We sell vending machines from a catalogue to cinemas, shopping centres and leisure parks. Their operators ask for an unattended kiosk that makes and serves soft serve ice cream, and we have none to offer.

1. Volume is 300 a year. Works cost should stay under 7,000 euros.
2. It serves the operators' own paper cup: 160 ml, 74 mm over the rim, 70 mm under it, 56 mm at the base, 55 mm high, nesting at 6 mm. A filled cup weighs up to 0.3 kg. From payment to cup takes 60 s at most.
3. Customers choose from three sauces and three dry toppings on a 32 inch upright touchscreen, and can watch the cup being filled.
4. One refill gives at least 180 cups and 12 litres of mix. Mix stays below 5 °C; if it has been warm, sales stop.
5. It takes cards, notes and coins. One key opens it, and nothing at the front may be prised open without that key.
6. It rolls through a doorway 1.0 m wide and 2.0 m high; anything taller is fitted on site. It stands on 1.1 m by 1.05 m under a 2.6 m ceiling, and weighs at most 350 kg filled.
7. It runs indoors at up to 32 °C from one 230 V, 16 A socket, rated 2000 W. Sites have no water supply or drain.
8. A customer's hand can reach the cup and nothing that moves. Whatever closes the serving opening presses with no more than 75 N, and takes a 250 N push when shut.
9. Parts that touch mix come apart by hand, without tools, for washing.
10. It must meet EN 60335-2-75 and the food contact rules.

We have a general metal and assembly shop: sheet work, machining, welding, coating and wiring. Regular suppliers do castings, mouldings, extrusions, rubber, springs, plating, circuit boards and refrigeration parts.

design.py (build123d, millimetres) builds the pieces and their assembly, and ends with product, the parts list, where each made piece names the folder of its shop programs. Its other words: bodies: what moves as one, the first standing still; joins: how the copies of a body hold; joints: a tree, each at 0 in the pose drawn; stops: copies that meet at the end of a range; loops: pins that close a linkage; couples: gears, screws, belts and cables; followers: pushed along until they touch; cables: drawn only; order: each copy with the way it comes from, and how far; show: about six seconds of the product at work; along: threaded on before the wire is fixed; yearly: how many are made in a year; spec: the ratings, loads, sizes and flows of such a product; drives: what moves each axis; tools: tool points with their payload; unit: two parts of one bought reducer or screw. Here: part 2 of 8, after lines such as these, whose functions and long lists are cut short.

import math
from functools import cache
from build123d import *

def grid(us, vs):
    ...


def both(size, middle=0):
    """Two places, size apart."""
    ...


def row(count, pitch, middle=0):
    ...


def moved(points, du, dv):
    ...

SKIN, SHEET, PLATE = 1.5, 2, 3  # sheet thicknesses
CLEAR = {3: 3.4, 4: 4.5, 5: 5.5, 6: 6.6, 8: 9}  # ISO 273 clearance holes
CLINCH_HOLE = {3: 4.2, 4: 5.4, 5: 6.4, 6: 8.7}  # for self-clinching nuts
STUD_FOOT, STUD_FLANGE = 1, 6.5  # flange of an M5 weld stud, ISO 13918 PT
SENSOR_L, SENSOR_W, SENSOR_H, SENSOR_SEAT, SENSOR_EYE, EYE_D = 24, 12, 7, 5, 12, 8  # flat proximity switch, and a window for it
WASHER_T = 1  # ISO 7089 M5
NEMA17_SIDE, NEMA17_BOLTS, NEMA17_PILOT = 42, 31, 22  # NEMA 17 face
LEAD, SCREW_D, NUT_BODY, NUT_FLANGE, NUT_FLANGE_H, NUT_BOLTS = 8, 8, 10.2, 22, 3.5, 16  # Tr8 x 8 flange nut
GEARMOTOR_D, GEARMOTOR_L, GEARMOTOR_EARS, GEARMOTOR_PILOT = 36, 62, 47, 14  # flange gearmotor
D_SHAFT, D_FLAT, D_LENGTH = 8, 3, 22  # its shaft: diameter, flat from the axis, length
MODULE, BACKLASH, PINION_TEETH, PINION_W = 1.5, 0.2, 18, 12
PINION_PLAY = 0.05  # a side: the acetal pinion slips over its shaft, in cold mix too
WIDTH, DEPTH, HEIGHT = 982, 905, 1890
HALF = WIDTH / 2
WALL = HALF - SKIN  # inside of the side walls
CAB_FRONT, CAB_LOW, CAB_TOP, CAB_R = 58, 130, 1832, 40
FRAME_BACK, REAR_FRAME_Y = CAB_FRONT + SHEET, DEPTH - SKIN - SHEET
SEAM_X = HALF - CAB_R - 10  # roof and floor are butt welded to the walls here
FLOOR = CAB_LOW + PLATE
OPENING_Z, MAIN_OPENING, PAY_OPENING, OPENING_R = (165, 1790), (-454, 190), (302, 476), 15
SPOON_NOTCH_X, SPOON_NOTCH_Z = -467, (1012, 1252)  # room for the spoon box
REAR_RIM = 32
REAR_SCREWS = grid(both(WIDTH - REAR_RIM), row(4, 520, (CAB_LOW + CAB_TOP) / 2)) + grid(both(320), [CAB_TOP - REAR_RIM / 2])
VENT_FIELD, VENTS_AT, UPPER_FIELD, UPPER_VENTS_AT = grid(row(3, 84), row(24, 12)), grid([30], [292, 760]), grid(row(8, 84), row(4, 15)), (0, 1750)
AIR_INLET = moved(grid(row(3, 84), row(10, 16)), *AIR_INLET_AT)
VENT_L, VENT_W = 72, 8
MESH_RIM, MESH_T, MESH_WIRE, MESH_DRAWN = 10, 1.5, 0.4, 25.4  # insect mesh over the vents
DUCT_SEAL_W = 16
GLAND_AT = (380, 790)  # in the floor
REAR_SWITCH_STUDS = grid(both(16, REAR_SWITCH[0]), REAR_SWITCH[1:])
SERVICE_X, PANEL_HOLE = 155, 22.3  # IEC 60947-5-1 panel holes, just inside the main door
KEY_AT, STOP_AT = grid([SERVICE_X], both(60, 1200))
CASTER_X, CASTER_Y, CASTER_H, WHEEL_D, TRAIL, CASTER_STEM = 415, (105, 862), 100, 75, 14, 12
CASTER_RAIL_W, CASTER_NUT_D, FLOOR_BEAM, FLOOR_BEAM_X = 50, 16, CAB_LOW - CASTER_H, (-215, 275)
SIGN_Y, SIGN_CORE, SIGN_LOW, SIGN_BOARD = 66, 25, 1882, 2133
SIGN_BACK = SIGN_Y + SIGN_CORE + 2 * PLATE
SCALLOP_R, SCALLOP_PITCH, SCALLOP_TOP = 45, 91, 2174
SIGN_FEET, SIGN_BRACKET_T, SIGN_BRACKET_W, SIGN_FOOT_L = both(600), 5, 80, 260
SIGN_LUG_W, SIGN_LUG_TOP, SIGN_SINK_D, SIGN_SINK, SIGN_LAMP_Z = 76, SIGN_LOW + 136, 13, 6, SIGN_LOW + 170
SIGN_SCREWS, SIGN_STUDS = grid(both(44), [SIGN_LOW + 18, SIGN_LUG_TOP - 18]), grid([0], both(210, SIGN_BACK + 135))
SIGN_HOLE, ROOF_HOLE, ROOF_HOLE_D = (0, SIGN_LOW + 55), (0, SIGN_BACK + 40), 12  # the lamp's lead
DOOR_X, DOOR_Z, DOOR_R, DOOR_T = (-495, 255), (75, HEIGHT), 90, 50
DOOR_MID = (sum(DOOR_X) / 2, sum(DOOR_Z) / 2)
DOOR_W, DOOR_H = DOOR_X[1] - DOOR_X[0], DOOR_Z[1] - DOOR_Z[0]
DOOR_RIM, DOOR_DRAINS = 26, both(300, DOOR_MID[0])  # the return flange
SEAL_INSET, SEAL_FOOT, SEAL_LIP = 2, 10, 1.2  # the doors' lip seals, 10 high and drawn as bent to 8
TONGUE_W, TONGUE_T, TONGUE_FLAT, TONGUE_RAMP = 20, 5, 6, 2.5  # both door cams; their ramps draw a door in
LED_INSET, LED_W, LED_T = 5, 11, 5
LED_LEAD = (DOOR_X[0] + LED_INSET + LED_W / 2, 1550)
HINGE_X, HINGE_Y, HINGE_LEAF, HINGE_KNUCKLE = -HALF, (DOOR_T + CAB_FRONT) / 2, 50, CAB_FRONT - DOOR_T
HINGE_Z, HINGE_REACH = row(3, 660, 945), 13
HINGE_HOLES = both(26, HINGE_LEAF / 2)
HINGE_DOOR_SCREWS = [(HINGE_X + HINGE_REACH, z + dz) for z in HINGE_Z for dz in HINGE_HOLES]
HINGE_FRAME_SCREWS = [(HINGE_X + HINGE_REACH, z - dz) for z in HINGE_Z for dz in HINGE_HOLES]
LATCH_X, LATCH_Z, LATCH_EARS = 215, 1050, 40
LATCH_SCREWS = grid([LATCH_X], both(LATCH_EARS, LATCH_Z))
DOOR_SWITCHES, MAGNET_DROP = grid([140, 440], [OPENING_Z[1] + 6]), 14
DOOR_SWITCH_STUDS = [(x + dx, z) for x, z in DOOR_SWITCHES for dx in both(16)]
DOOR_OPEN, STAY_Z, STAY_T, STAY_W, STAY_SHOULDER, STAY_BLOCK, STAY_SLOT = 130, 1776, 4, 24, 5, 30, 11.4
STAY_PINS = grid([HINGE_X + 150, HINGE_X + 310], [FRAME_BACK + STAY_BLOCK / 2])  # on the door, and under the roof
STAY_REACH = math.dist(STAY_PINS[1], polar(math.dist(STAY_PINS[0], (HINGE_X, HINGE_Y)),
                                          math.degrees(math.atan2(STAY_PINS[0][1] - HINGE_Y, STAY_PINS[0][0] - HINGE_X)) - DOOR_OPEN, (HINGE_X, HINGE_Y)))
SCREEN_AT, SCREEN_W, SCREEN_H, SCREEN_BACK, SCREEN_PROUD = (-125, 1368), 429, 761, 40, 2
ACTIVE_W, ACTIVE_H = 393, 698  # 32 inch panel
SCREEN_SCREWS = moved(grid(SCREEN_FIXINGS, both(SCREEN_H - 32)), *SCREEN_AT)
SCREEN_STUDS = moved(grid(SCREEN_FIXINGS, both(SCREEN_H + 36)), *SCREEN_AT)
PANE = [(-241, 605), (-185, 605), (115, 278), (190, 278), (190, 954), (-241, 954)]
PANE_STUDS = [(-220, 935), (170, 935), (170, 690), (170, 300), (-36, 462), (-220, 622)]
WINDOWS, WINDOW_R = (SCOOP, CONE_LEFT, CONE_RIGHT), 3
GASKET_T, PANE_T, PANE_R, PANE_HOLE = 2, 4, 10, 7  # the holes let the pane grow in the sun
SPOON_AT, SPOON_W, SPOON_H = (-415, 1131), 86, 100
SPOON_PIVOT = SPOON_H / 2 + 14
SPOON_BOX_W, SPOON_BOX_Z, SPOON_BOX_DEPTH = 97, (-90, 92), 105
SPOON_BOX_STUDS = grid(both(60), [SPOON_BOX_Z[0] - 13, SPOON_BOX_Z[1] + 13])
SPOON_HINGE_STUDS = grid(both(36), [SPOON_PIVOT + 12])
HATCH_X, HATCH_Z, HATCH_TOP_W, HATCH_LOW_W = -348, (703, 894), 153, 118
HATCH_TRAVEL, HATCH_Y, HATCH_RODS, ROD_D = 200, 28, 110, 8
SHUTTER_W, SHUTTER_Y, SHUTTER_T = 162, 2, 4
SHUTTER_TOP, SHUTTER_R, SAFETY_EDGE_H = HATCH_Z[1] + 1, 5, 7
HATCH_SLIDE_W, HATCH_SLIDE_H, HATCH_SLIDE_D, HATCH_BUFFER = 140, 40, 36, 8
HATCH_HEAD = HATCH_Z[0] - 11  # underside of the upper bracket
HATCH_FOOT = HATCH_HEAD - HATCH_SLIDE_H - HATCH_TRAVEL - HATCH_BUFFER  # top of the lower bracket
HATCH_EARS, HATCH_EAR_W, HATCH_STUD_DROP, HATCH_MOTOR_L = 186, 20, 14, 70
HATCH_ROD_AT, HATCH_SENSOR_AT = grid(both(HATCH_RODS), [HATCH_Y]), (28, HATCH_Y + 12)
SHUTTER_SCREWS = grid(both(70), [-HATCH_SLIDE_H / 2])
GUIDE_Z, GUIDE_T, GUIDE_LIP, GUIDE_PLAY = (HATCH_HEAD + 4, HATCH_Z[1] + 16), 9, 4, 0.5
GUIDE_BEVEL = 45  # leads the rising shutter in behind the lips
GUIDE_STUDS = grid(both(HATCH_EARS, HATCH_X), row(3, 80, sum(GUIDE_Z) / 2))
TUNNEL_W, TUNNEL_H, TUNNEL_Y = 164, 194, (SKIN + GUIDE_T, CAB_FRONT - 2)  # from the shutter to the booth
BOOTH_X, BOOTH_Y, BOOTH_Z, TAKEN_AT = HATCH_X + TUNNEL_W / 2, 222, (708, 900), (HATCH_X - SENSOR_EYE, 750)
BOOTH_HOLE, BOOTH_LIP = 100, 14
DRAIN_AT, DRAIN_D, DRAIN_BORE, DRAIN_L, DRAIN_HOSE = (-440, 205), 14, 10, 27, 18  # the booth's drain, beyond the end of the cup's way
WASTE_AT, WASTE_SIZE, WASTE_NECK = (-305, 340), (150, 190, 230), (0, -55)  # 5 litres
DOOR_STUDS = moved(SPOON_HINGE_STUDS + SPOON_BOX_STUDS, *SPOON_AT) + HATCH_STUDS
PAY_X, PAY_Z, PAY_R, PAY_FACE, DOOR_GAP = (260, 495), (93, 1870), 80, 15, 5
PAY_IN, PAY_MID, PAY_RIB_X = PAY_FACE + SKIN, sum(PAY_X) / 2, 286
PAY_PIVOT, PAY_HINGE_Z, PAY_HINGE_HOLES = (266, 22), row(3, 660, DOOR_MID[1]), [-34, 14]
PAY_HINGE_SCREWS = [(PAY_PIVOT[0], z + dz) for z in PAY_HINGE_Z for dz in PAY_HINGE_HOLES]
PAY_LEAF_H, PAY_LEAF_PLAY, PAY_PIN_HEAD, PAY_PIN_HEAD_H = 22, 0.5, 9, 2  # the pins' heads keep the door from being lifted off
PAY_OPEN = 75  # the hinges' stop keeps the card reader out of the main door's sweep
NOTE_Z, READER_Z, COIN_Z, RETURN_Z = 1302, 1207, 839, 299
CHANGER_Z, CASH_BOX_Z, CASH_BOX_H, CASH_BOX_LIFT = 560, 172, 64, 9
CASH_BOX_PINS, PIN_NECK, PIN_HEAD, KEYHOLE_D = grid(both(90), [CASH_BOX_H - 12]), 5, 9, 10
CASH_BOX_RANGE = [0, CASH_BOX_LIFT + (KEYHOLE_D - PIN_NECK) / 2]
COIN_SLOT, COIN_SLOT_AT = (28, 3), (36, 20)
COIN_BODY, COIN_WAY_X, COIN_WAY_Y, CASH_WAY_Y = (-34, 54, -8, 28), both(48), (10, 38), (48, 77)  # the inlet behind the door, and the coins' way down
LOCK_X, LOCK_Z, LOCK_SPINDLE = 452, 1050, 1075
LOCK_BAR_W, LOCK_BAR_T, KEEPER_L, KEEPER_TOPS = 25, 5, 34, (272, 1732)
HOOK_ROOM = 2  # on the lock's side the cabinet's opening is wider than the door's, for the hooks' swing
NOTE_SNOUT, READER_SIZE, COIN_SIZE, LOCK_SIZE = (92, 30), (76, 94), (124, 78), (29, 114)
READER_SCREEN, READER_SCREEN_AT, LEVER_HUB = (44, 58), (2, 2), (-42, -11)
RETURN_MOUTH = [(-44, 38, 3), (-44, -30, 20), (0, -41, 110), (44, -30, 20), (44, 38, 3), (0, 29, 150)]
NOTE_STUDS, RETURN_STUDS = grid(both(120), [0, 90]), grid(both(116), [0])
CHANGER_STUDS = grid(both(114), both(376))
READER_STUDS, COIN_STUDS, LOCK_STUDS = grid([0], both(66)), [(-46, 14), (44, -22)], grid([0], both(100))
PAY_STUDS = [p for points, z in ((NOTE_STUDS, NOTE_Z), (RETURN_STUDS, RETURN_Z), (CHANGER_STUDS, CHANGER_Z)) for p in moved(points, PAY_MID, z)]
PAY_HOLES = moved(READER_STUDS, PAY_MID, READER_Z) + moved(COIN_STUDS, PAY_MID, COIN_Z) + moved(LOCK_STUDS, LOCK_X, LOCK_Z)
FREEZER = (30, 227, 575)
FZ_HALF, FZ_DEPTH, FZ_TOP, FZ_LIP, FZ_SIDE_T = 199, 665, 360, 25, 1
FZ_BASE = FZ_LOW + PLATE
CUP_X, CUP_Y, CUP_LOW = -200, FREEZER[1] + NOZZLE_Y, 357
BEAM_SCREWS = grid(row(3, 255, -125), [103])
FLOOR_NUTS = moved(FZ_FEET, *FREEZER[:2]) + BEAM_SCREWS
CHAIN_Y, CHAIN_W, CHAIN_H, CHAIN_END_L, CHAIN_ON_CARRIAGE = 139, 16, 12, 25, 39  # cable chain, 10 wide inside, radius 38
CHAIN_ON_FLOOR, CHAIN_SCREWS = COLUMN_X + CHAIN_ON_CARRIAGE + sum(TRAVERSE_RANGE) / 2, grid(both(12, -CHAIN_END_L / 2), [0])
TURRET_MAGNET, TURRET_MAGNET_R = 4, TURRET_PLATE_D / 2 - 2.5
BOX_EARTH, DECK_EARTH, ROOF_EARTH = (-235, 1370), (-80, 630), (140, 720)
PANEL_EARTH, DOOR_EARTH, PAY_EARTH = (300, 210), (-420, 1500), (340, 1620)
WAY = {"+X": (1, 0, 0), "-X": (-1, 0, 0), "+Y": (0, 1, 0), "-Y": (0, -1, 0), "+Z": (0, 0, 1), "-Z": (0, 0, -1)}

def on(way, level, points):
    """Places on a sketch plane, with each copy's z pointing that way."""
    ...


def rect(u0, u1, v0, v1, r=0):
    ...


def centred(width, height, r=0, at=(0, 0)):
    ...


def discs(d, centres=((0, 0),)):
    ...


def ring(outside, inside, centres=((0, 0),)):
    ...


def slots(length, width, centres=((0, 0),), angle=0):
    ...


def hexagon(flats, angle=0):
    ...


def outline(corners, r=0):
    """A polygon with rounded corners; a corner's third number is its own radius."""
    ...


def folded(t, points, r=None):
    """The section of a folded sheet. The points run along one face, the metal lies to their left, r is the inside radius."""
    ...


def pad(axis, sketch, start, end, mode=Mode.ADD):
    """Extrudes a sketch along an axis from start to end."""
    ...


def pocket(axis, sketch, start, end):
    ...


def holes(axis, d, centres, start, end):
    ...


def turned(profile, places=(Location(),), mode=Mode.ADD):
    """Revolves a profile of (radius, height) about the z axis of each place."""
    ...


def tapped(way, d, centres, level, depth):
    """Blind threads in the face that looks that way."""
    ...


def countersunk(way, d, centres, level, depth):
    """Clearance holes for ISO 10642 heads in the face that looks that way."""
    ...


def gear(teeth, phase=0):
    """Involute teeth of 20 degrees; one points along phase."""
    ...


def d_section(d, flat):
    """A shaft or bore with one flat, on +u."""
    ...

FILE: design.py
@cache
def make_nut(d, nylon=False):
    """ISO 4032, or with a nylon insert ISO 10511."""
    flats, high, overall = {3: (5.5, 2.4, 4), 4: (7, 3.2, 5), 5: (8, 4.7, 6.2), 6: (10, 5.2, 7), 8: (13, 6.8, 9.2)}[d]
    with BuildPart() as p:
        pad("Z", hexagon(flats), 0, high)
        if nylon:
            pad("Z", discs(0.9 * flats), high, overall)
        holes("Z", d, [(0, 0)], 0, overall)
    return p.part


@cache
def make_washer():
    """ISO 7089 M5."""
    with BuildPart() as p:
        pad("Z", ring(10, 5.3), 0, WASHER_T)
    return p.part


@cache
def make_shoulder_screw(d, shoulder):
    """DIN 923; the origin is where its shoulder seats."""
    across_shoulder, head, high, length = {5: (7, 11, 2.7, 7), 8: (11, 16, 3.8, 11)}[d]
    with BuildPart() as p:
        turned([(0, -length), (d / 2, -length), (d / 2, 0), (across_shoulder / 2, 0), (across_shoulder / 2, shoulder), (head / 2, shoulder),
                (head / 2, shoulder + high), (0, shoulder + high)])
        pocket("Z", centred(head, d / 4), shoulder + high / 2, shoulder + high)
    return p.part


@cache
def make_magnet(d, high=3):
    with BuildPart() as p:
        pad("Z", discs(d), 0, high)
    return p.part


@cache
def make_turret_magnet():
    """A cube; its south pole looks outward, at the end of the Hall switch."""
    with BuildPart() as p:
        pad("Z", centred(TURRET_MAGNET, TURRET_MAGNET), 0, TURRET_MAGNET)
    return p.part


@cache
def make_stud(d, length):
    """Self-clinching; its head is flush with the sheet's far face, z = 0."""
    with BuildPart() as p:
        pad("Z", discs(d), 0, length)
        chamfer(p.edges().sort_by(Axis.Z)[-1], 0.12 * d)
    return p.part


@cache
def make_weld_stud(length):
    """ISO 13918 PT M5."""
    with BuildPart() as p:
        pad("Z", discs(5), 0, length)
        chamfer(p.edges().sort_by(Axis.Z)[-1], 0.5)
        pad("Z", discs(STUD_FLANGE), 0, STUD_FOOT)
    return p.part


@cache
def make_tube(outside, inside, length):
    """Tubes, sleeves and rings, standing on z = 0."""
    with BuildPart() as p:
        pad("Z", ring(outside, inside), 0, length)
    return p.part


@cache
def make_o_ring(bore, cord):
    with BuildPart() as p:
        Torus((bore + cord) / 2, cord / 2)
    return p.part


@cache
def make_sensor():
    """Flat proximity switch with one sunk M3 hole; it looks out of its top, or out of its far end."""
    with BuildPart() as p:
        pad("Z", rect(-SENSOR_W / 2, SENSOR_L - SENSOR_W / 2, -SENSOR_W / 2, SENSOR_W / 2, 1), 0, SENSOR_H)
        holes("Z", 3.2, [(0, 0)], 0, SENSOR_H)
        holes("Z", 6, [(0, 0)], SENSOR_SEAT, SENSOR_H)
    return p.part


@cache
def make_stepper(side, length, bolts, thread, pilot, shaft):
    """A stepper's case, hanging under its face."""
    with BuildPart() as p:
        pad("Z", centred(side, side, 4), -length, 0)
        pad("Z", discs(pilot), 0, 2)
        holes("Z", thread, grid(both(bolts), both(bolts)), -1.6 * thread, 0)
        holes("Z", shaft + 0.1, [(0, 0)], -length + 4, 2)
    return p.part


@cache
def make_lead_screw(motor, length):
    """The rotor shaft of a lead screw stepper, with its screw."""
    with BuildPart() as p:
        pad("Z", discs(SCREW_D), -motor + 4, length)
        chamfer(p.edges().sort_by(Axis.Z)[-1], 0.5)
    return p.part


@cache
def make_lead_nut():
    """Flange nut; the flange hangs under z = 0."""
    with BuildPart() as p:
        pad("Z", discs(NUT_FLANGE), -NUT_FLANGE_H, 0)
        pad("Z", discs(NUT_BODY), 0, 11.5)
        holes("Z", SCREW_D + 0.1, [(0, 0)], -NUT_FLANGE_H, 11.5)
        holes("Z", CLEAR[3], grid(both(NUT_BOLTS), [0]), -NUT_FLANGE_H, 0)
    return p.part


@cache
def make_gearmotor():
    """Planetary gearmotor with a two-ear flange, hanging under its face."""
    with BuildPart() as p:
        pad("Z", discs(GEARMOTOR_D), -GEARMOTOR_L, 0)
        pad("Z", slots(GEARMOTOR_EARS + 12, 14), -3, 0)
        pad("Z", discs(GEARMOTOR_PILOT - 0.1), 0, 1)
        holes("Z", CLEAR[4], grid(both(GEARMOTOR_EARS), [0]), -3, 0)
        holes("Z", D_SHAFT + 0.1, [(0, 0)], -20, 1)
        holes("Z", 25, [(0, 0)], -20.1, -14.9)
    return p.part


@cache
def make_gearmotor_shaft():
    with BuildPart() as p:
        pad("Z", discs(24), -20, -15)
        pad("Z", discs(D_SHAFT), -15, 7)
        pad("Z", d_section(D_SHAFT, D_FLAT), 7, D_LENGTH)
    return p.part


@cache
def make_flat_thumb_screw(length):
    """DIN 653 M4."""
    with BuildPart() as p:
        pad("Z", discs(4), -length, 0)
        pad("Z", discs(16), 0, 3.5)
    return p.part


@cache
def make_thumb_screw(length):
    """DIN 464 M5."""
    with BuildPart() as p:
        turned([(0, -length), (2.5, -length), (2.5, 0), (5, 0), (5, 7.5), (10, 7.5), (10, 11.5, 0.5), (0, 11.5)])
    return p.part


# ---------------------------------------------------------------- Shared pieces

@cache
def make_pinion():
    """Drives the cup ring, and the mix pump."""
    with BuildPart() as p:
        pad("Z", gear(PINION_TEETH), 0, PINION_W)
        pocket("Z", d_section(D_SHAFT + 2 * PINION_PLAY, D_FLAT + PINION_PLAY), 0, PINION_W)
    return p.part


# ---------------------------------------------------------------- Cabinet

def cabinet_outline():
    return rect(-HALF, HALF, CAB_LOW, CAB_TOP, CAB_R)


@cache
def make_side_wall():
    with BuildPart() as p:
        section = folded(SKIN, [(SEAM_X, CAB_LOW), (HALF, CAB_LOW), (HALF, CAB_TOP), (SEAM_X, CAB_TOP)], CAB_R - SKIN)
        pad("Y", section, *both(REAR_FRAME_Y - FRAME_BACK))
    return p.part


def make_roof():
    with BuildPart() as p:
        pad("Z", rect(-SEAM_X, SEAM_X, FRAME_BACK, REAR_FRAME_Y), 0, SKIN)
        holes("Z", ROOF_HOLE_D, [ROOF_HOLE], 0, SKIN)
        holes("Z", 5, [point for x in SIGN_FEET for point in moved(SIGN_STUDS, x, 0)] + [ROOF_EARTH], 0, SKIN)
    return p.part


def make_floor():
    with BuildPart() as p:
        pad("Z", rect(-SEAM_X, SEAM_X, FRAME_BACK, REAR_FRAME_Y), 0, PLATE)
        pocket("Z", slots(VENT_L, VENT_W, AIR_INLET), 0, PLATE)
        holes("Z", CLINCH_HOLE[6], FLOOR_NUTS, 0, PLATE)
        holes("Z", 20.5, [GLAND_AT], 0, PLATE)
        holes("Z", 3, moved(CHAIN_SCREWS, CHAIN_ON_FLOOR, CHAIN_Y), 0, PLATE)
    return p.part


def main_opening(right, grow=0):
    """The main door's opening, notched for the spoon box."""
    left, notch, low, top = MAIN_OPENING[0] - grow, SPOON_NOTCH_X - grow, OPENING_Z[0] - grow, OPENING_Z[1] + grow
    near, far, r = SPOON_NOTCH_Z[0] - grow, SPOON_NOTCH_Z[1] + grow, OPENING_R + grow
    return outline([(left, low, r), (right + grow, low, r), (right + grow, top, r), (left, top, r), (left, far), (notch, far), (notch, near), (left, near)], 4)


def pay_opening(grow=0, right=PAY_OPENING[1]):
    return rect(PAY_OPENING[0] - grow, right + grow, OPENING_Z[0] - grow, OPENING_Z[1] + grow, OPENING_R + grow)


def make_front_frame():
    """Both door openings, with the mullion between them; one tongue closes the booth, another carries the stop button and the service key."""
    with BuildPart() as p:
        pad("Y", cabinet_outline(), 0, SHEET)
        pocket("Y", main_opening(MAIN_OPENING[1]), 0, SHEET)
        pocket("Y", pay_opening(right=PAY_OPENING[1] + HOOK_ROOM), 0, SHEET)
        pocket("Y", slots(2 * (LATCH_X - MAIN_OPENING[1]) + 17, 17, [(MAIN_OPENING[1], LATCH_Z)]), 0, SHEET)
        holes("Y", CLEAR[5], HINGE_FRAME_SCREWS + PAY_HINGE_SCREWS, 0, SHEET)
        holes("Y", CLINCH_HOLE[4], LATCH_SCREWS, 0, SHEET)
        holes("Y", 3, DOOR_SWITCH_STUDS, 0, SHEET)
        pad("Y", rect(MAIN_OPENING[0] - 8, HATCH_X - TUNNEL_W / 2, BOOTH_Z[0], BOOTH_Z[1] + SHEET, 4), 0, SHEET)
        pad("Y", rect(SERVICE_X - 30, MAIN_OPENING[1] + 12, KEY_AT[1] - 30, STOP_AT[1] + 30, 8), 0, SHEET)
        holes("Y", PANEL_HOLE, [KEY_AT, STOP_AT], 0, SHEET)
    return p.part


def make_lock_bar():
    """The lock's cam turns behind it."""
    with BuildPart() as p:
        pad("Y", rect(PAY_OPENING[0] - 12, PAY_OPENING[1] + 12, *both(LOCK_BAR_W, LOCK_SPINDLE - 27)), 0, LOCK_BAR_T)
    return p.part


@cache
def make_keeper():
    """Hangs under z = 0; a hook drops behind it."""
    with BuildPart() as p:
        pad("Y", rect(-KEEPER_L, 0, -LOCK_BAR_W, 0), 0, LOCK_BAR_T)
    return p.part


def make_stay_block():
    with BuildPart() as p:
        pad("Z", centred(STAY_BLOCK, STAY_BLOCK), 0, CAB_TOP - SKIN - STAY_Z - STAY_SHOULDER)
        tapped("-Z", 8, [(0, 0)], 0, 14)
    return p.part


def make_rear_frame():
    """Open at the foot, so that the freezer slides in along the floor."""
    with BuildPart() as p:
        pad("Y", cabinet_outline(), 0, SHEET)
        pocket("Y", rect(REAR_RIM - HALF, HALF - REAR_RIM, FLOOR, CAB_TOP - REAR_RIM, 15), 0, SHEET)
        pocket("Y", rect(10 - SEAM_X, SEAM_X - 10, CAB_LOW, FLOOR + 10), 0, SHEET)
        holes("Y", CLINCH_HOLE[5], REAR_SCREWS, 0, SHEET)
        holes("Y", 3, REAR_SWITCH_STUDS, 0, SHEET)
    return p.part


def make_rear_panel():
    with BuildPart() as p:
        pad("Y", cabinet_outline(), 0, SKIN)
        pocket("Y", slots(VENT_L, VENT_W, [vent for at in VENTS_AT for vent in moved(VENT_FIELD, *at)] + moved(UPPER_FIELD, *UPPER_VENTS_AT)), 0, SKIN)
        holes("Y", CLEAR[5], REAR_SCREWS, 0, SKIN)
        holes("Y", 5, [PANEL_EARTH], 0, SKIN)
    return p.part


def make_vent_mesh(field):
    """16 mesh in a magnetic frame, over one field of vents."""
    width, height = 2 * field[-1][0] + VENT_L, 2 * field[-1][1] + VENT_W
    with BuildPart() as p:
        pad("Z", centred(width + 2 * MESH_RIM, height + 2 * MESH_RIM, 4), 0, MESH_T)
        pocket("Z", centred(width, height), 0, MESH_T)
        with BuildSketch():
            with GridLocations(MESH_DRAWN, 0, int(width / MESH_DRAWN), 1):
                Rectangle(MESH_WIRE, height + MESH_RIM)
            with GridLocations(0, MESH_DRAWN, 1, int(height / MESH_DRAWN)):
                Rectangle(width + MESH_RIM, MESH_WIRE)
        extrude(amount=2 * MESH_WIRE)
    return p.part


def make_duct_seal():
    """Between the freezer's open back and the rear panel, so that the compressor bay breathes apart from the food space."""
    top = FZ_TOP - SHEET / 2 + DUCT_SEAL_W / 2
    with BuildPart() as p:
        pad("Y", rect(-FZ_HALF, FZ_HALF, FZ_BASE, top), FZ_DEPTH, DEPTH - SKIN - FREEZER[1])
        pocket("Y", rect(*both(2 * (FZ_HALF - DUCT_SEAL_W)), FZ_BASE, top - DUCT_SEAL_W), FZ_DEPTH, DEPTH)
    return p.part


@cache
def make_caster_rail():
    """Front and rear alike; three holes clear the nuts under the floor."""
    with BuildPart() as p:
        add(make_box_section(CASTER_RAIL_W, FLOOR_BEAM, PLATE, 2 * SEAM_X - 10))
        holes("Z", CASTER_NUT_D, grid(both(2 * CASTER_X), [0]), *both(FLOOR_BEAM))
        holes("Z", 13, moved(BEAM_SCREWS, 0, -CASTER_Y[0]), 0, FLOOR_BEAM / 2)
    return p.part


@cache
def make_box_section(width, high, wall, length):
    """Along x, about its middle."""
    with BuildPart() as p:
        pad("X", centred(width, high, 2 * wall), *both(length))
        pocket("X", centred(width - 2 * wall, high - 2 * wall, wall), *both(length))
    return p.part


@cache
def make_caster():
    """Stem, web, hood and brake pedal of a twin-wheel caster; the origin is the stem's shoulder."""
    axle = (TRAIL, WHEEL_D / 2 - CASTER_H)
    with BuildPart() as p:
        pad("Y", discs(WHEEL_D + 9, [axle]), -29, 29)
        pocket("Y", rect(-60, 80, -CASTER_H - 10, axle[1] - 12), -29, 29)
        pad("Z", discs(20), -50, -6)
        pad("Z", hexagon(21), -6, 0)
        pad("Z", discs(CASTER_STEM), 0, 20)
        pad("Z", rect(TRAIL, TRAIL + 58, -12, 12, 4), axle[1] + 16, axle[1] + 21)
        holes("Y", WHEEL_D + 3, [axle], 6, 30)
        holes("Y", WHEEL_D + 3, [axle], -30, -6)
        holes("Y", 10.1, [axle], -6, 6)
    return p.part


@cache
def make_caster_wheel():
    radius = WHEEL_D / 2
    half = [(0, 28), (radius, 28, 4), (radius, 6.2, 2), (5, 6.2)]
    with BuildPart() as p:
        turned(half + [(r, -z, *more) for r, z, *more in half[::-1]], on("+Y", 0, [(0, 0)]))
    return p.part


def sign_outline():
    """A board with a scalloped biscuit on the left and a soft serve swirl on the right."""
    left = SCALLOP_R - HALF
    scallops = [(left + k * SCALLOP_PITCH, SCALLOP_TOP) for k in range(4)] + [(left, SCALLOP_TOP - k * (SCALLOP_PITCH - 3)) for k in (1, 2)]
    swirl = [(150, 2120), (152, 2162, 40), (188, 2192, 20), (212, 2240, 70), (285, 2290, 110), (375, 2294, 50), (424, 2336, 2), (425, 2288, 40),
             (414, 2263, 5), (438, 2232, 40), (449, 2155, 30), (440, 2120)]
    with BuildSketch() as s:
        add(rect(left - 24, HALF, SIGN_LOW, SIGN_BOARD, 40))
        add(rect(left - 20, left + 3.5 * SCALLOP_PITCH, SIGN_BOARD - 60, SCALLOP_TOP + 18))
        add(discs(2 * SCALLOP_R, scallops + [(left + 3.55 * SCALLOP_PITCH, SCALLOP_TOP - 16)]))
        add(outline(swirl))
    return s.sketch


def blunted(sketch, radius):
    """Rounds each sharp corner."""
    face = sketch.face()
    edges = face.outer_wire().order_edges()
    sharp = [a @ 1 for a, b in zip(edges, [*edges[1:], edges[0]]) if (a % 1).get_angle(b % 0) > 1]
    return face.fillet_2d(radius, [face.vertices().sort_by_distance(corner)[0] for corner in sharp])


def make_sign_face():
    with BuildPart() as p:
        pad("Y", sign_outline(), 0, PLATE)
    return p.part


def sign_holes():
    return [point for x in SIGN_FEET for point in moved(SIGN_SCREWS, x, 0)]


def make_sign_rim():
    """The wall of the light box, with a lug for each bracket; the bolts' heads lie sunk behind the face."""
    sill = SIGN_LOW + 36
    lugs = [corner for x in SIGN_FEET for left, right in [both(SIGN_LUG_W, x)] for corner in ((left, sill), (left, SIGN_LUG_TOP), (right, SIGN_LUG_TOP), (right, sill))]
    room = [(-440, sill), *lugs, (465, sill), (465, 2108), (422, 2108), (400, 2260), (290, 2260), (180, 2108), (-125, 2108), (-125, 2165), (-440, 2165)]
    with BuildPart() as p:
        pad("Y", blunted(sign_outline(), 5), 0, SIGN_CORE)  # room for the router bit
        pocket("Y", outline(room, 12), 0, SIGN_CORE)
        holes("Y", CLEAR[5], sign_holes(), 0, SIGN_CORE)
        holes("Y", SIGN_SINK_D, sign_holes(), 0, SIGN_SINK)
    return p.part


def make_sign_back():
    with BuildPart() as p:
        pad("Y", sign_outline(), 0, PLATE)
        holes("Y", CLEAR[5], sign_holes(), 0, PLATE)
        holes("Y", 6, [SIGN_HOLE], 0, PLATE)
    return p.part


@cache
def make_sign_bracket():
    with BuildPart() as p:
        pad("X", folded(SIGN_BRACKET_T, [(0, SIGN_LUG_TOP - CAB_TOP), (0, 0), (SIGN_FOOT_L, 0)]), *both(SIGN_BRACKET_W))
        holes("Y", CLEAR[5], moved(SIGN_SCREWS, 0, -CAB_TOP), 0, SIGN_BRACKET_T)
        holes("Z", CLEAR[5], moved(SIGN_STUDS, 0, -SIGN_BACK), 0, SIGN_BRACKET_T)
    return p.part


def make_sign_lamp():
    with BuildPart() as p:
        pad("Y", centred(860, 16, 2), -6, 0)
    return p.part


# ---------------------------------------------------------------- Main door

def door_outline(inset=0):
    return centred(DOOR_W - 2 * inset, DOOR_H - 2 * inset, DOOR_R - inset, DOOR_MID)


def window_openings(start, end):
    for corners in WINDOWS:
        pocket("Y", outline(corners, WINDOW_R), start, end)


def make_door_face():
    low, top = both(HATCH_LOW_W, HATCH_X), both(HATCH_TOP_W, HATCH_X)
    with BuildPart() as p:
        pad("Y", door_outline(), 0, SKIN)
        pocket("Y", centred(SCREEN_W + 1, SCREEN_H + 1, 2, SCREEN_AT), 0, SKIN)
        window_openings(0, SKIN)
        pocket("Y", outline([(low[0], HATCH_Z[0]), (low[1], HATCH_Z[0]), (top[1], HATCH_Z[1]), (top[0], HATCH_Z[1])], 6), 0, SKIN)
        pocket("Y", centred(SPOON_W, SPOON_H, 2, SPOON_AT), 0, SKIN)
        holes("Y", 6, [LED_LEAD], 0, SKIN)
        holes("Y", 5, SCREEN_STUDS + PANE_STUDS + [DOOR_EARTH], 0, SKIN)
        holes("Y", 4, DOOR_STUDS + GUIDE_STUDS, 0, SKIN)
    return p.part


@cache
def make_door_skirt():
    """Half of the door's edge."""
    low, top = both(DOOR_H)
    with BuildPart() as p:
        pad("Y", folded(SKIN, [(0, low), (DOOR_W / 2, low), (DOOR_W / 2, top), (0, top)], DOOR_R - SKIN), SKIN, DOOR_T - SHEET)
    return p.part


def magnet_tab(k):
    x, z = DOOR_SWITCHES[k]
    return rect(*both(20, x), z - MAGNET_DROP - 8, z + 10, 5)


def make_door_frame():
    """The door's back: it carries the gasket, and lets spills out at the foot."""
    with BuildPart() as p:
        pad("Y", door_outline(), 0, SHEET)
        pocket("Y", main_opening(DOOR_X[1] - DOOR_RIM), 0, SHEET)
        pad("Y", magnet_tab(0), 0, SHEET)
        pad("Y", rect(*both(36, STAY_PINS[0][0] + 7), STAY_Z, OPENING_Z[1] + 5), 0, SHEET)
        pocket("Y", slots(14, 4, grid(DOOR_DRAINS, [DOOR_Z[0] + SKIN + 3])), 0, SHEET)
        holes("Y", CLINCH_HOLE[5], HINGE_DOOR_SCREWS, 0, SHEET)
    return p.part


def lip_seal(opening):
    """A foot on the door and a lip on the frame, open toward the weather."""
    pad("Y", opening(SEAL_INSET + SEAL_LIP), DOOR_T, CAB_FRONT)
    for y in (DOOR_T, CAB_FRONT - SEAL_LIP):
        pad("Y", opening(SEAL_INSET + SEAL_FOOT), y, y + SEAL_LIP)
    pocket("Y", opening(SEAL_INSET), DOOR_T, CAB_FRONT)


def make_door_gasket():
    with BuildPart() as p:
        lip_seal(lambda grow: main_opening(DOOR_X[1] - DOOR_RIM, grow))
    return p.part


def make_stay_lug():
    """A foot for the stay's screw, with a web up to the door's top edge."""
    x, y = STAY_PINS[0]
    left, right = both(50, x)
    low, inside = STAY_Z - STAY_T, DOOR_T - SHEET
    with BuildPart() as p:
        pad("Y", folded(STAY_T, [(left, DOOR_Z[1] - SKIN), (left, low), (right, low)]), SKIN, inside)
        pad("Z", outline([(left + 10, inside, 0), (right, inside, 0), (x + 12, y + 12), (x - 12, y + 12)], 8), low, STAY_Z)
        holes("Z", 8.4, [(x, y)], low, STAY_Z)
    return p.part

def make_door_stay():
    """The origin is on the door's screw; the slot's far end stops the door."""
    near, far = STAY_PINS[1][0] - STAY_PINS[0][0] - 5, STAY_REACH - (STAY_SLOT - 11) / 2
    with BuildPart() as p:
        pad("Z", slots(far + STAY_W + 6, STAY_W, [(far / 2 + 3, 0)]), 0, STAY_T)
        holes("Z", 11.25, [(0, 0)], 0, STAY_T)
        pocket("Z", slots(far - near + STAY_SLOT, STAY_SLOT, [((near + far) / 2, 0)]), 0, STAY_T)
    return p.part


@cache
def make_door_switch():
    """Hangs from two studs into the opening, opposite its magnet."""
    with BuildPart() as p:
        pad("Y", rect(-14, 14, -MAGNET_DROP - 4, 4, 1), 0, 6.5)
        holes("Y", 3.2, grid(both(16), [0]), 0, 6.5)
    return p.part


def make_led_edge():
    """Silicone neon strip, laid round the door."""
    with BuildPart() as p:
        pad("Y", door_outline(LED_INSET), -LED_T, 0)
        pocket("Y", door_outline(LED_INSET + LED_W), -LED_T, 0)
        chamfer(p.faces().sort_by(Axis.Y)[0].edges(), 2)
    return p.part


def make_led_bush():
    """Lines the lead's hole from behind."""
    with BuildPart() as p:
        turned([(1.6, -SKIN), (3, -SKIN), (3, 0), (4.5, 0), (4.5, 1.5), (1.6, 1.5)])
    return p.part


@cache
def make_hinge_frame_leaf():
    """Lower half of a flag hinge, with the pin."""
    with BuildPart() as p:
        pad("Z", discs(HINGE_KNUCKLE), -HINGE_LEAF, 0)
        pad("Z", rect(0, 22, -2, HINGE_KNUCKLE / 2), -HINGE_LEAF, 0)
        pad("Z", discs(5), 0, 30)
        holes("Y", 5, grid([HINGE_REACH], [-z for z in HINGE_HOLES]), -2, HINGE_KNUCKLE / 2)
    return p.part


@cache
def make_hinge_door_leaf():
    with BuildPart() as p:
        pad("Z", discs(HINGE_KNUCKLE), 0, HINGE_LEAF)
        pad("Z", rect(0, 22, -HINGE_KNUCKLE / 2, 0), 0, HINGE_LEAF)
        holes("Z", 5.1, [(0, 0)], 0, 31)
        countersunk("+Y", 5, grid([HINGE_REACH], HINGE_HOLES), 0, HINGE_KNUCKLE / 2)
    return p.part


def make_latch_body():
    """Quarter-turn latch behind the mullion; y = 0 is the mullion's back."""
    with BuildPart() as p:
        pad("Y", slots(LATCH_EARS + 14, 22, angle=90), 0, 4)
        pad("Y", discs(16), -10, 0)
        holes("Y", 8.1, [(0, 0)], -10, 4)
        holes("Y", CLEAR[4], grid([0], both(LATCH_EARS)), 0, 4)
    return p.part


def tongue_section(bears, way):
    """Across a door cam: it bears at that y, has its metal that way, and a ramp on each side."""
    half = [(TONGUE_FLAT / 2, bears), (TONGUE_W / 2, bears + way * TONGUE_RAMP), (TONGUE_W / 2, bears + way * TONGUE_T)]
    return outline(half + [(-x, y) for x, y in half[::-1]])


def make_latch_cam():
    bears = DOOR_T - SHEET - FRAME_BACK
    with BuildPart() as p:
        extrude(Plane((-9, 0, 0), x_dir=WAY["-Z"], z_dir=WAY["+X"]) * tongue_section(bears, -1), 41, dir=WAY["+X"])
        pad("Y", discs(8), bears - TONGUE_T, 4)
        pad("Y", discs(16), 4, 10)
        pad("Y", slots(36, 7), 10, 24)
    return p.part


def make_screen():
    """Open-frame touch monitor."""
    with BuildPart() as p:
        pad("Y", centred(SCREEN_W, SCREEN_H, 2), -SCREEN_PROUD, SCREEN_BACK)
        pad("Y", centred(260, 320, 8), SCREEN_BACK, SCREEN_BACK + 14)
        pocket("Y", centred(ACTIVE_W + 2.4, ACTIVE_H + 2.4, at=(0, -6)), -SCREEN_PROUD, 1)
        holes("Y", 5, moved(SCREEN_SCREWS, -SCREEN_AT[0], -SCREEN_AT[1]), SCREEN_BACK - 10, SCREEN_BACK)
    return p.part


def make_screen_glass():
    with BuildPart() as p:
        pad("Y", centred(ACTIVE_W, ACTIVE_H, at=(0, -6)), -SCREEN_PROUD, 1)
    return p.part


def make_screen_seal():
    """A bead of sealant from behind, into the gap round the screen."""
    with BuildPart() as p:
        pad("Y", centred(SCREEN_W + 1, SCREEN_H + 1, 2), 0, SKIN)
        pad("Y", centred(SCREEN_W + 5, SCREEN_H + 5, 4), SKIN, SKIN + 2)
        pocket("Y", centred(SCREEN_W, SCREEN_H, 2), 0, SKIN + 2)
    return p.part


@cache
def make_screen_bracket():
    edge = SCREEN_H / 2
    with BuildPart() as p:
        pad("X", folded(SHEET, [(SKIN, edge + 28), (SKIN, edge + 3), (SCREEN_BACK, edge + 3), (SCREEN_BACK, edge - 28)]), -175, 175)
        holes("Y", CLEAR[5], moved(SCREEN_STUDS + SCREEN_SCREWS, -SCREEN_AT[0], -SCREEN_AT[1]), 0, DOOR_T)
    return p.part


def make_window_gasket():
    with BuildPart() as p:
        pad("Y", outline(PANE, PANE_R), 0, GASKET_T)
        window_openings(0, GASKET_T)
        holes("Y", CLEAR[5], PANE_STUDS, 0, GASKET_T)
    return p.part


def make_window_pane():
    with BuildPart() as p:
        pad("Y", outline(PANE, PANE_R), 0, PANE_T)
        holes("Y", PANE_HOLE, PANE_STUDS, 0, PANE_T)
    return p.part


def make_spoon_flap():
    with BuildPart() as p:
        pad("Y", rect(*both(SPOON_W + 5), -SPOON_H / 2 - 5, SPOON_PIVOT - 5, 3), 0, SKIN)
    return p.part


def make_spoon_hinge():
    """Fixed leaf of a self-closing spring hinge; the origin is on its pin."""
    with BuildPart() as p:
        pad("X", discs(6), -30, 30)
        pad("X", rect(-4, -2, 1, 19), -30, 30)
        pocket("X", rect(-3, 3, -3, 3.4), -15.1, 15.1)
        pad("X", discs(3), -30, 30)
        holes("Y", CLEAR[4], moved(SPOON_HINGE_STUDS, 0, -SPOON_PIVOT), -4, 0)
    return p.part


def make_spoon_hinge_leaf():
    with BuildPart() as p:
        pad("X", discs(5.6), -15, 15)
        pad("X", rect(SKIN - 4, SKIN - 2.5, -24, -1), -15, 15)
        holes("X", 3.1, [(0, 0)], -15, 15)
    return p.part


def make_spoon_box():
    low, top = SPOON_BOX_Z
    left, right = both(SPOON_BOX_W)
    with BuildPart() as p:
        pad("X", folded(SKIN, [(0, top + 22), (0, top), (SPOON_BOX_DEPTH - SKIN, top), (SPOON_BOX_DEPTH - SKIN, low), (0, low), (0, low - 22)]), left + 4, right - 4)
        pad("Z", folded(SKIN, [(right, 1), (right, SPOON_BOX_DEPTH), (left, SPOON_BOX_DEPTH), (left, 1)]), low + 3, top - 3)
        holes("Y", CLEAR[4], SPOON_BOX_STUDS, 0, SKIN)
    return p.part


def make_shutter():
    with BuildPart() as p:
        pad("Y", rect(*both(SHUTTER_W), 2 - HATCH_SLIDE_H, SHUTTER_TOP - HATCH_HEAD, SHUTTER_R), 0, SHUTTER_T)
        countersunk("-Y", 3, SHUTTER_SCREWS, 0, SHUTTER_T)
    return p.part


def make_safety_edge():
    """A soft contact strip along the shutter's top; a touch sends the shutter down again."""
    with BuildPart() as p:
        pad("X", outline([(0, 0), (SHUTTER_T, 0), (SHUTTER_T, SAFETY_EDGE_H, 1.8), (0, SAFETY_EDGE_H, 1.8)]), *both(SHUTTER_W - 2 * SHUTTER_R))
    return p.part


def guide_section():
    """The right guide, from the hatch's middle."""
    edge, lip, outer = SHUTTER_W / 2 + GUIDE_PLAY, SHUTTER_Y + SHUTTER_T + GUIDE_PLAY, HATCH_EARS / 2 + 8
    return [(edge, SKIN), (outer, SKIN), (outer, SKIN + GUIDE_T), (SHUTTER_W / 2 - GUIDE_LIP, SKIN + GUIDE_T), (SHUTTER_W / 2 - GUIDE_LIP, lip), (edge, lip)]


@cache
def make_shutter_guide():
    """About its middle height; it backs the shutter against a push. Both ends are bevelled, as it is turned over for the other side."""
    (low, top), back, run = both(GUIDE_Z[1] - GUIDE_Z[0]), SKIN + GUIDE_T, GUIDE_T * math.tan(math.radians(GUIDE_BEVEL))
    with BuildPart() as p:
        pad("Z", outline(guide_section()), low, top)
        pad("X", outline([(SKIN, low + run), (back, low), (back, top), (SKIN, top - run)]), 0, HATCH_EARS, Mode.INTERSECT)
        holes("Y", CLEAR[4], moved(GUIDE_STUDS, -HATCH_X, -sum(GUIDE_Z) / 2), 0, SKIN + GUIDE_T)
    return p.part


@cache
def make_hatch_tunnel():
    """Half of the way from the shutter to the booth: a side with its flange, and the sill; turned over, the other side and the roof."""
    (front, back), inside, (low, top) = TUNNEL_Y, TUNNEL_W / 2, both(TUNNEL_H)
    with BuildPart() as p:
        pad("Y", folded(SKIN, [(0.5 - inside, low), (inside + SKIN, low), (inside + SKIN, top)]), front + 4, back)
        pad("Z", folded(SKIN, [(inside, back), (inside, front), (HATCH_EARS / 2 + 8, front)]), low + 5, top)
        pad("Z", rect(*both(SHUTTER_W - 2 * GUIDE_LIP - 2), SHUTTER_Y + SHUTTER_T + 2, back), low, low + SKIN)
        holes("Y", CLEAR[4], moved(GUIDE_STUDS, -HATCH_X, -sum(GUIDE_Z) / 2), front, front + SKIN)
    return p.part


def make_booth():
    """Roof, back and side round the served cup; the cabinet's wall is its other side."""
    (low, top), right, back = BOOTH_Z, BOOTH_X + SHEET, BOOTH_Y + SHEET
    with BuildPart() as p:
        pad("Y", folded(SHEET, [(right, low), (right, top + SHEET), (-WALL, top + SHEET)]), FRAME_BACK, BOOTH_Y - 3)
        pad("X", folded(SHEET, [(back, low), (back, top + SHEET), (FRAME_BACK, top + SHEET)]), -WALL, BOOTH_X - 3)
        holes("Y", CLINCH_HOLE[3], [TAKEN_AT], BOOTH_Y, back)
        holes("Y", EYE_D, moved([TAKEN_AT], SENSOR_EYE, 0), BOOTH_Y, back)
    return p.part


def make_booth_floor():
    """The cup seat rises through it and fills its hole, so that a hand reaches only the cup. Spills leave by a closed hose to the waste can."""
    low = BOOTH_Z[0]
    with BuildPart() as p:
        pad("X", folded(SHEET, [(FRAME_BACK, low + BOOTH_LIP), (FRAME_BACK, low), (BOOTH_Y, low)]), -WALL, BOOTH_X)
        holes("Z", BOOTH_HOLE, [(HATCH_X, CUP_Y)], low, low + SHEET)
        holes("Z", DRAIN_D + 0.2, [DRAIN_AT], low, low + SHEET)
    return p.part


def make_waste_can():
    """The booth's hose hangs in the hole in its cap."""
    width, length, height = WASTE_SIZE
    shoulder = height - 35
    with BuildPart() as p:
        pad("Z", centred(width, length, 25), 0, shoulder)
        pad("Z", discs(50, [WASTE_NECK]), shoulder, height)
        pad("X", folded(8, [(75, shoulder), (75, height), (-15, height), (-15, shoulder)]), -10, 10)
        pocket("Z", centred(width - 2, length - 2, 24), 1, shoulder - 1)
        holes("Z", 44, [WASTE_NECK], shoulder - 1, height - 3)
        holes("Z", DRAIN_HOSE + 1, [WASTE_NECK], shoulder, height)
    return p.part


def make_hatch_slide():
    front = SHUTTER_Y + SHUTTER_T
    with BuildPart() as p:
        pad("Z", rect(*both(HATCH_SLIDE_W), front, front + HATCH_SLIDE_D), -HATCH_SLIDE_H, 0)
        holes("Z", ROD_D + 0.4, HATCH_ROD_AT, -HATCH_SLIDE_H, 0)
        holes("Z", NUT_BODY + 0.1, [(0, HATCH_Y)], -HATCH_SLIDE_H, 0)
        tapped("-Z", 3, grid(both(NUT_BOLTS), [HATCH_Y]), -HATCH_SLIDE_H, 10)
        tapped("-Y", 3, SHUTTER_SCREWS, front, 10)
    return p.part


@cache
def make_hatch_bracket():
    """Upper and lower bracket alike: a shelf for rods, motor and sensor, with an ear each side of the shutter."""
    front = SHUTTER_Y + SHUTTER_T + 2
    with BuildPart() as p:
        pad("Z", rect(*both(HATCH_EARS + HATCH_EAR_W), front, DOOR_T + 2), 0, PLATE)
        for x in both(HATCH_EARS):
            pad("X", folded(PLATE, [(front + 4, PLATE), (SKIN, PLATE), (SKIN, -HATCH_STUD_DROP - 9)]), *both(HATCH_EAR_W, x))
        holes("Y", CLEAR[4], grid(both(HATCH_EARS), [-HATCH_STUD_DROP]), 0, front)
        holes("Z", NEMA17_PILOT + 0.3, [(0, HATCH_Y)], 0, PLATE)
        holes("Z", CLEAR[3], grid(both(NEMA17_BOLTS), both(NEMA17_BOLTS, HATCH_Y)), 0, PLATE)
        holes("Z", CLEAR[4], HATCH_ROD_AT, 0, PLATE)
        holes("Z", 3, [HATCH_SENSOR_AT], 0, PLATE)
        holes("Z", EYE_D, moved([HATCH_SENSOR_AT], SENSOR_EYE, 0), 0, PLATE)
    return p.part


@cache
def make_hatch_rod():
    length = HATCH_HEAD - HATCH_FOOT
    with BuildPart() as p:
        pad("Z", discs(ROD_D), 0, length)
        tapped("-Z", 4, [(0, 0)], 0, 10)
        tapped("+Z", 4, [(0, 0)], length, 10)
    return p.part


# ---------------------------------------------------------------- Payment door

def coin_body(grow=0):
    left, right, low, top = COIN_BODY
    return rect(left - grow, right + grow, low - grow, top + grow, 4)


def make_pay_face():
    """Its left edge follows the main door's round corners."""
    with BuildPart() as p:
        pad("Y", outline([(232, PAY_Z[0], 0), (PAY_X[1], PAY_Z[0]), (PAY_X[1], PAY_Z[1]), (232, PAY_Z[1], 0)], PAY_R), 0, SKIN)
        pocket("Y", door_outline(-DOOR_GAP), 0, SKIN)
        pocket("Y", centred(NOTE_SNOUT[0] + 1, NOTE_SNOUT[1] + 1, 6, (PAY_MID, NOTE_Z)), 0, SKIN)
        pocket("Y", Pos(PAY_MID, COIN_Z) * coin_body(0.5), 0, SKIN)
        pocket("Y", centred(23, 83, 4, (LOCK_X, LOCK_Z)), 0, SKIN)
        pocket("Y", Pos(PAY_MID, RETURN_Z) * outline(RETURN_MOUTH), 0, SKIN)
        holes("Y", 20, [(PAY_MID, READER_Z)], 0, SKIN)
        holes("Y", CLEAR[4], PAY_HOLES, 0, SKIN)
        holes("Y", 4, PAY_STUDS, 0, SKIN)
        holes("Y", 5, [PAY_EARTH], 0, SKIN)
    return p.part


def make_pay_skirt():
    with BuildPart() as p:
        section = folded(SKIN, [(PAY_X[0], PAY_Z[0]), (PAY_X[1], PAY_Z[0]), (PAY_X[1], PAY_Z[1]), (PAY_X[0], PAY_Z[1])], PAY_R - SKIN)
        pad("Y", section, 0, DOOR_T - SHEET - PAY_IN)
    return p.part


def make_pay_rib():
    with BuildPart() as p:
        pad("X", rect(0, DOOR_T - SHEET - PAY_IN, PAY_Z[0] + SKIN, PAY_Z[1] - SKIN), 0, PLATE)
    return p.part


def make_pay_frame():
    """The door's back, from the rib on; it carries the gasket."""
    with BuildPart() as p:
        pad("Y", outline([(PAY_RIB_X, PAY_Z[0], 0), (PAY_X[1], PAY_Z[0]), (PAY_X[1], PAY_Z[1]), (PAY_RIB_X, PAY_Z[1], 0)], PAY_R), 0, SHEET)
        pocket("Y", pay_opening(), 0, SHEET)
        pad("Y", magnet_tab(1), 0, SHEET)
    return p.part


def make_pay_gasket():
    with BuildPart() as p:
        lip_seal(pay_opening)
    return p.part


@cache
def make_pay_hinge():
    """Fixed half of a concealed pin hinge, with the post that stops the leaf's heel; the origin is on its pin."""
    back, head = CAB_FRONT - PAY_PIVOT[1], PAY_LEAF_H + PAY_LEAF_PLAY
    with BuildPart() as p:
        pad("Z", discs(10), -20, 0)
        pad("Z", rect(-4, 4, 0, back), -20, 0)
        pad("Y", rect(-9, 9, PAY_HINGE_HOLES[0] - 9, PAY_HINGE_HOLES[1] + 9, 3), back - 6, back)
        pad("Z", discs(6), 0, head)
        pad("Z", discs(PAY_PIN_HEAD), head, head + PAY_PIN_HEAD_H)
        pad("Z", rect(4, 12, 6, 14), -20, 12)
        holes("Y", 5, grid([0], PAY_HINGE_HOLES), back - 6, back)
    return p.part


@cache
def make_pay_hinge_leaf():
    with BuildPart() as p:
        pad("Z", rect(-5, 14, PAY_IN - PAY_PIVOT[1], 5, 2), 0, PAY_LEAF_H)
        pad("Z", Rot(0, 0, PAY_OPEN) * rect(0, 4, 0, 9), 0, PAY_LEAF_H)
        holes("Z", 6.1, [(0, 0)], 0, PAY_LEAF_H)
    return p.part


def make_note_acceptor():
    """Payment units have their origin on the door's face."""
    with BuildPart() as p:
        pad("Y", centred(*NOTE_SNOUT, 6), -8, SKIN)
        fillet(p.faces().sort_by(Axis.Y)[0].edges(), 2)
        pad("Y", rect(-68, 68, -24, 102, 4), SKIN, SKIN + SHEET)
        pad("Y", rect(-48, 48, -24, 220, 4), SKIN + SHEET, 120)
        pocket("Y", centred(80, 13, 5), -8, -4)
        pocket("Y", centred(78, 5, 2), -8, 30)
        holes("Y", CLEAR[4], NOTE_STUDS, SKIN, SKIN + SHEET)
    return p.part


def make_card_reader():
    """Lamps and a lens above the screen, an arched chin with the chip card's slot under it, and a swipe slot down its side."""
    with BuildPart() as p:
        pad("Y", centred(*READER_SIZE, 7), -28, 0)
        chamfer(p.faces().sort_by(Axis.Y)[0].edges(), 4)
        pocket("Y", centred(*READER_SCREEN, at=READER_SCREEN_AT), -28, -26)
        holes("Y", 2.5, grid(row(4, 8, READER_SCREEN_AT[0]), [35]), -28, -27)
        holes("Y", 4, [(READER_SCREEN_AT[0], 40)], -28, -27)
        pocket("Y", slots(10, 2, [(READER_SCREEN_AT[0], -30)]), -28, -27)
        holes("Y", 180, [(0, -124)], -28, -25)
        pocket("Y", centred(56, 2, at=(0, -41)), -28, -12)
        pocket("Z", rect(-READER_SIZE[0] / 2, 10 - READER_SIZE[0] / 2, -14, -12), *both(READER_SIZE[1]))
        pad("Y", discs(4, READER_STUDS), 0, 10)
    return p.part


def make_reader_glass():
    with BuildPart() as p:
        pad("Y", centred(*READER_SCREEN, at=READER_SCREEN_AT), -28, -26)
    return p.part


def make_coin_plate():
    """Coin inlet: the slot runs through the door into a funnel over the changer's chute."""
    (_, right, low, top), (near, far) = COIN_BODY, COIN_WAY_X
    with BuildPart() as p:
        pad("Y", centred(*COIN_SIZE, 20), -6, 0)
        fillet(p.faces().sort_by(Axis.Y)[0].edges(), 3)
        pocket("Y", ring(112, 110, [LEVER_HUB]) & rect(0, 20, -30, 4), -6, -5)
        pad("Y", discs(52, [COIN_SLOT_AT]), -9, 0)
        pad("Y", coin_body(), 0, COIN_WAY_Y[1] + 2)
        pad("Y", discs(4, COIN_STUDS), 0, 10)
        pocket("Y", centred(*COIN_SLOT, at=COIN_SLOT_AT), -9, COIN_WAY_Y[0])
        pocket("Y", outline([(near, low), (far, low), (right - 2, low + 18), (right - 2, top - 3), (near, top - 3)]), *COIN_WAY_Y)
    return p.part


def make_coin_bezel():
    with BuildPart() as p:
        pad("Y", discs(42, [COIN_SLOT_AT]), -13, -9)
        chamfer(p.faces().sort_by(Axis.Y)[0].edges(), 2)
        turned([(0, 0), (17, 0), (15, -2.5), (0, -2.5)], on("-Y", -13, [COIN_SLOT_AT]), Mode.SUBTRACT)
        pocket("Y", centred(*COIN_SLOT, at=COIN_SLOT_AT), -13, -9)
    return p.part


def make_coin_lever():
    with BuildPart() as p:
        pad("Y", outline([(-52, -6), (-43, -22), (7, 5), (3, 12)], 3.5), -12, -6)
        pad("Y", discs(22, [LEVER_HUB]), -14, -6)
        fillet(p.faces().sort_by(Axis.Y)[0].edges(), 1.5)
    return p.part


def make_coin_changer():
    with BuildPart() as p:
        pad("Y", centred(138, 356, 4), SKIN, 80)
        pad("Y", centred(138, 396, 4), SKIN, SKIN + SHEET)
        pad("Y", rect(-30, 30, 178, COIN_Z - CHANGER_Z + COIN_BODY[2] - 1), 8, 40)
        pocket("Z", rect(*COIN_WAY_X, *COIN_WAY_Y), 150, COIN_Z - CHANGER_Z)
        for way in (COIN_WAY_Y, CASH_WAY_Y):
            pocket("Z", rect(*COIN_WAY_X, *way), -178, -150)
        holes("Y", CLEAR[4], CHANGER_STUDS, SKIN, SKIN + SHEET)
    return p.part


def make_return_cup():
    """The front chute brings the change; the rear one leads surplus coins into the cash box."""
    spout = CASH_BOX_Z + CASH_BOX_H + CASH_BOX_RANGE[1] + 1.5 - RETURN_Z
    with BuildPart() as p:
        pad("Y", offset(outline(RETURN_MOUTH), -0.5, mode=Mode.PRIVATE), -4, SKIN)
        pad("Y", centred(132, 92, 4), SKIN, SKIN + SHEET)
        pad("Y", rect(-46, 46, -46, 46, 4), SKIN + SHEET, 45)
        pad("Y", rect(-30, 30, 40, CHANGER_Z - RETURN_Z - 179), 8, 45)
        pocket("Y", centred(74, 38, 3, (0, 7)), -4, 40)
        pad("Y", rect(-36, 36, -11, 27), 3, 5)
        pad("Y", slots(32, 2, grid(both(44), [7]), 90), 1.5, 3)
        pad("Y", slots(74, 3, [(0, -15)]), -5.5, -4)
        pad("Y", rect(-27, 27, spout, CHANGER_Z - RETURN_Z - 179), 45, 80)
        pocket("Z", rect(*COIN_WAY_X, *COIN_WAY_Y), 0, CHANGER_Z - RETURN_Z)
        pocket("Z", rect(*COIN_WAY_X, *CASH_WAY_Y), spout, CHANGER_Z - RETURN_Z)
        holes("Y", CLEAR[4], RETURN_STUDS, SKIN, SKIN + SHEET)
    return p.part


def make_cash_box():
    """Hangs by two keyholes, and lifts off by its grip."""
    top, slot = CASH_BOX_H, PIN_NECK + 0.4
    with BuildPart() as p:
        pad("X", folded(SKIN, [(0, top), (0, 0), (85, 0), (85, top - SKIN), (101, top - SKIN)]), -64, 64)
        pad("Y", folded(SKIN, [(-68, top), (-68, 0), (68, 0), (68, top)]), 4, 81)
        for x in (-68, 68 - SKIN):
            pad("X", rect(0, 85, 9, top), x, x + SKIN)
        for y in (0, 85 - SKIN):
            pad("Y", rect(-66, 66, 9, top - 9), y, y + SKIN)
        pocket("Y", slots(CASH_BOX_LIFT + slot, slot, moved(CASH_BOX_PINS, 0, -CASH_BOX_LIFT / 2 - 0.2), 90), 0, SKIN)
        holes("Y", KEYHOLE_D, moved(CASH_BOX_PINS, 0, -CASH_BOX_LIFT), 0, SKIN)
    return p.part


@cache
def make_collar_stud():
    with BuildPart() as p:
        pad("Z", discs(PIN_NECK), 0, SKIN + 0.5)
        pad("Z", discs(PIN_HEAD), SKIN + 0.5, SKIN + 2)
    return p.part


def make_lock():
    with BuildPart() as p:
        pad("Y", centred(*LOCK_SIZE, 3), -4, 0)
        chamfer(p.faces().sort_by(Axis.Y)[0].edges(), 2)
        pad("Y", centred(22, 82, 4), 0, 28)
        pad("Y", discs(4, LOCK_STUDS), 0, 10)
        holes("Y", 10.1, [(0, LOCK_SPINDLE - LOCK_Z)], -4, 28)
    return p.part
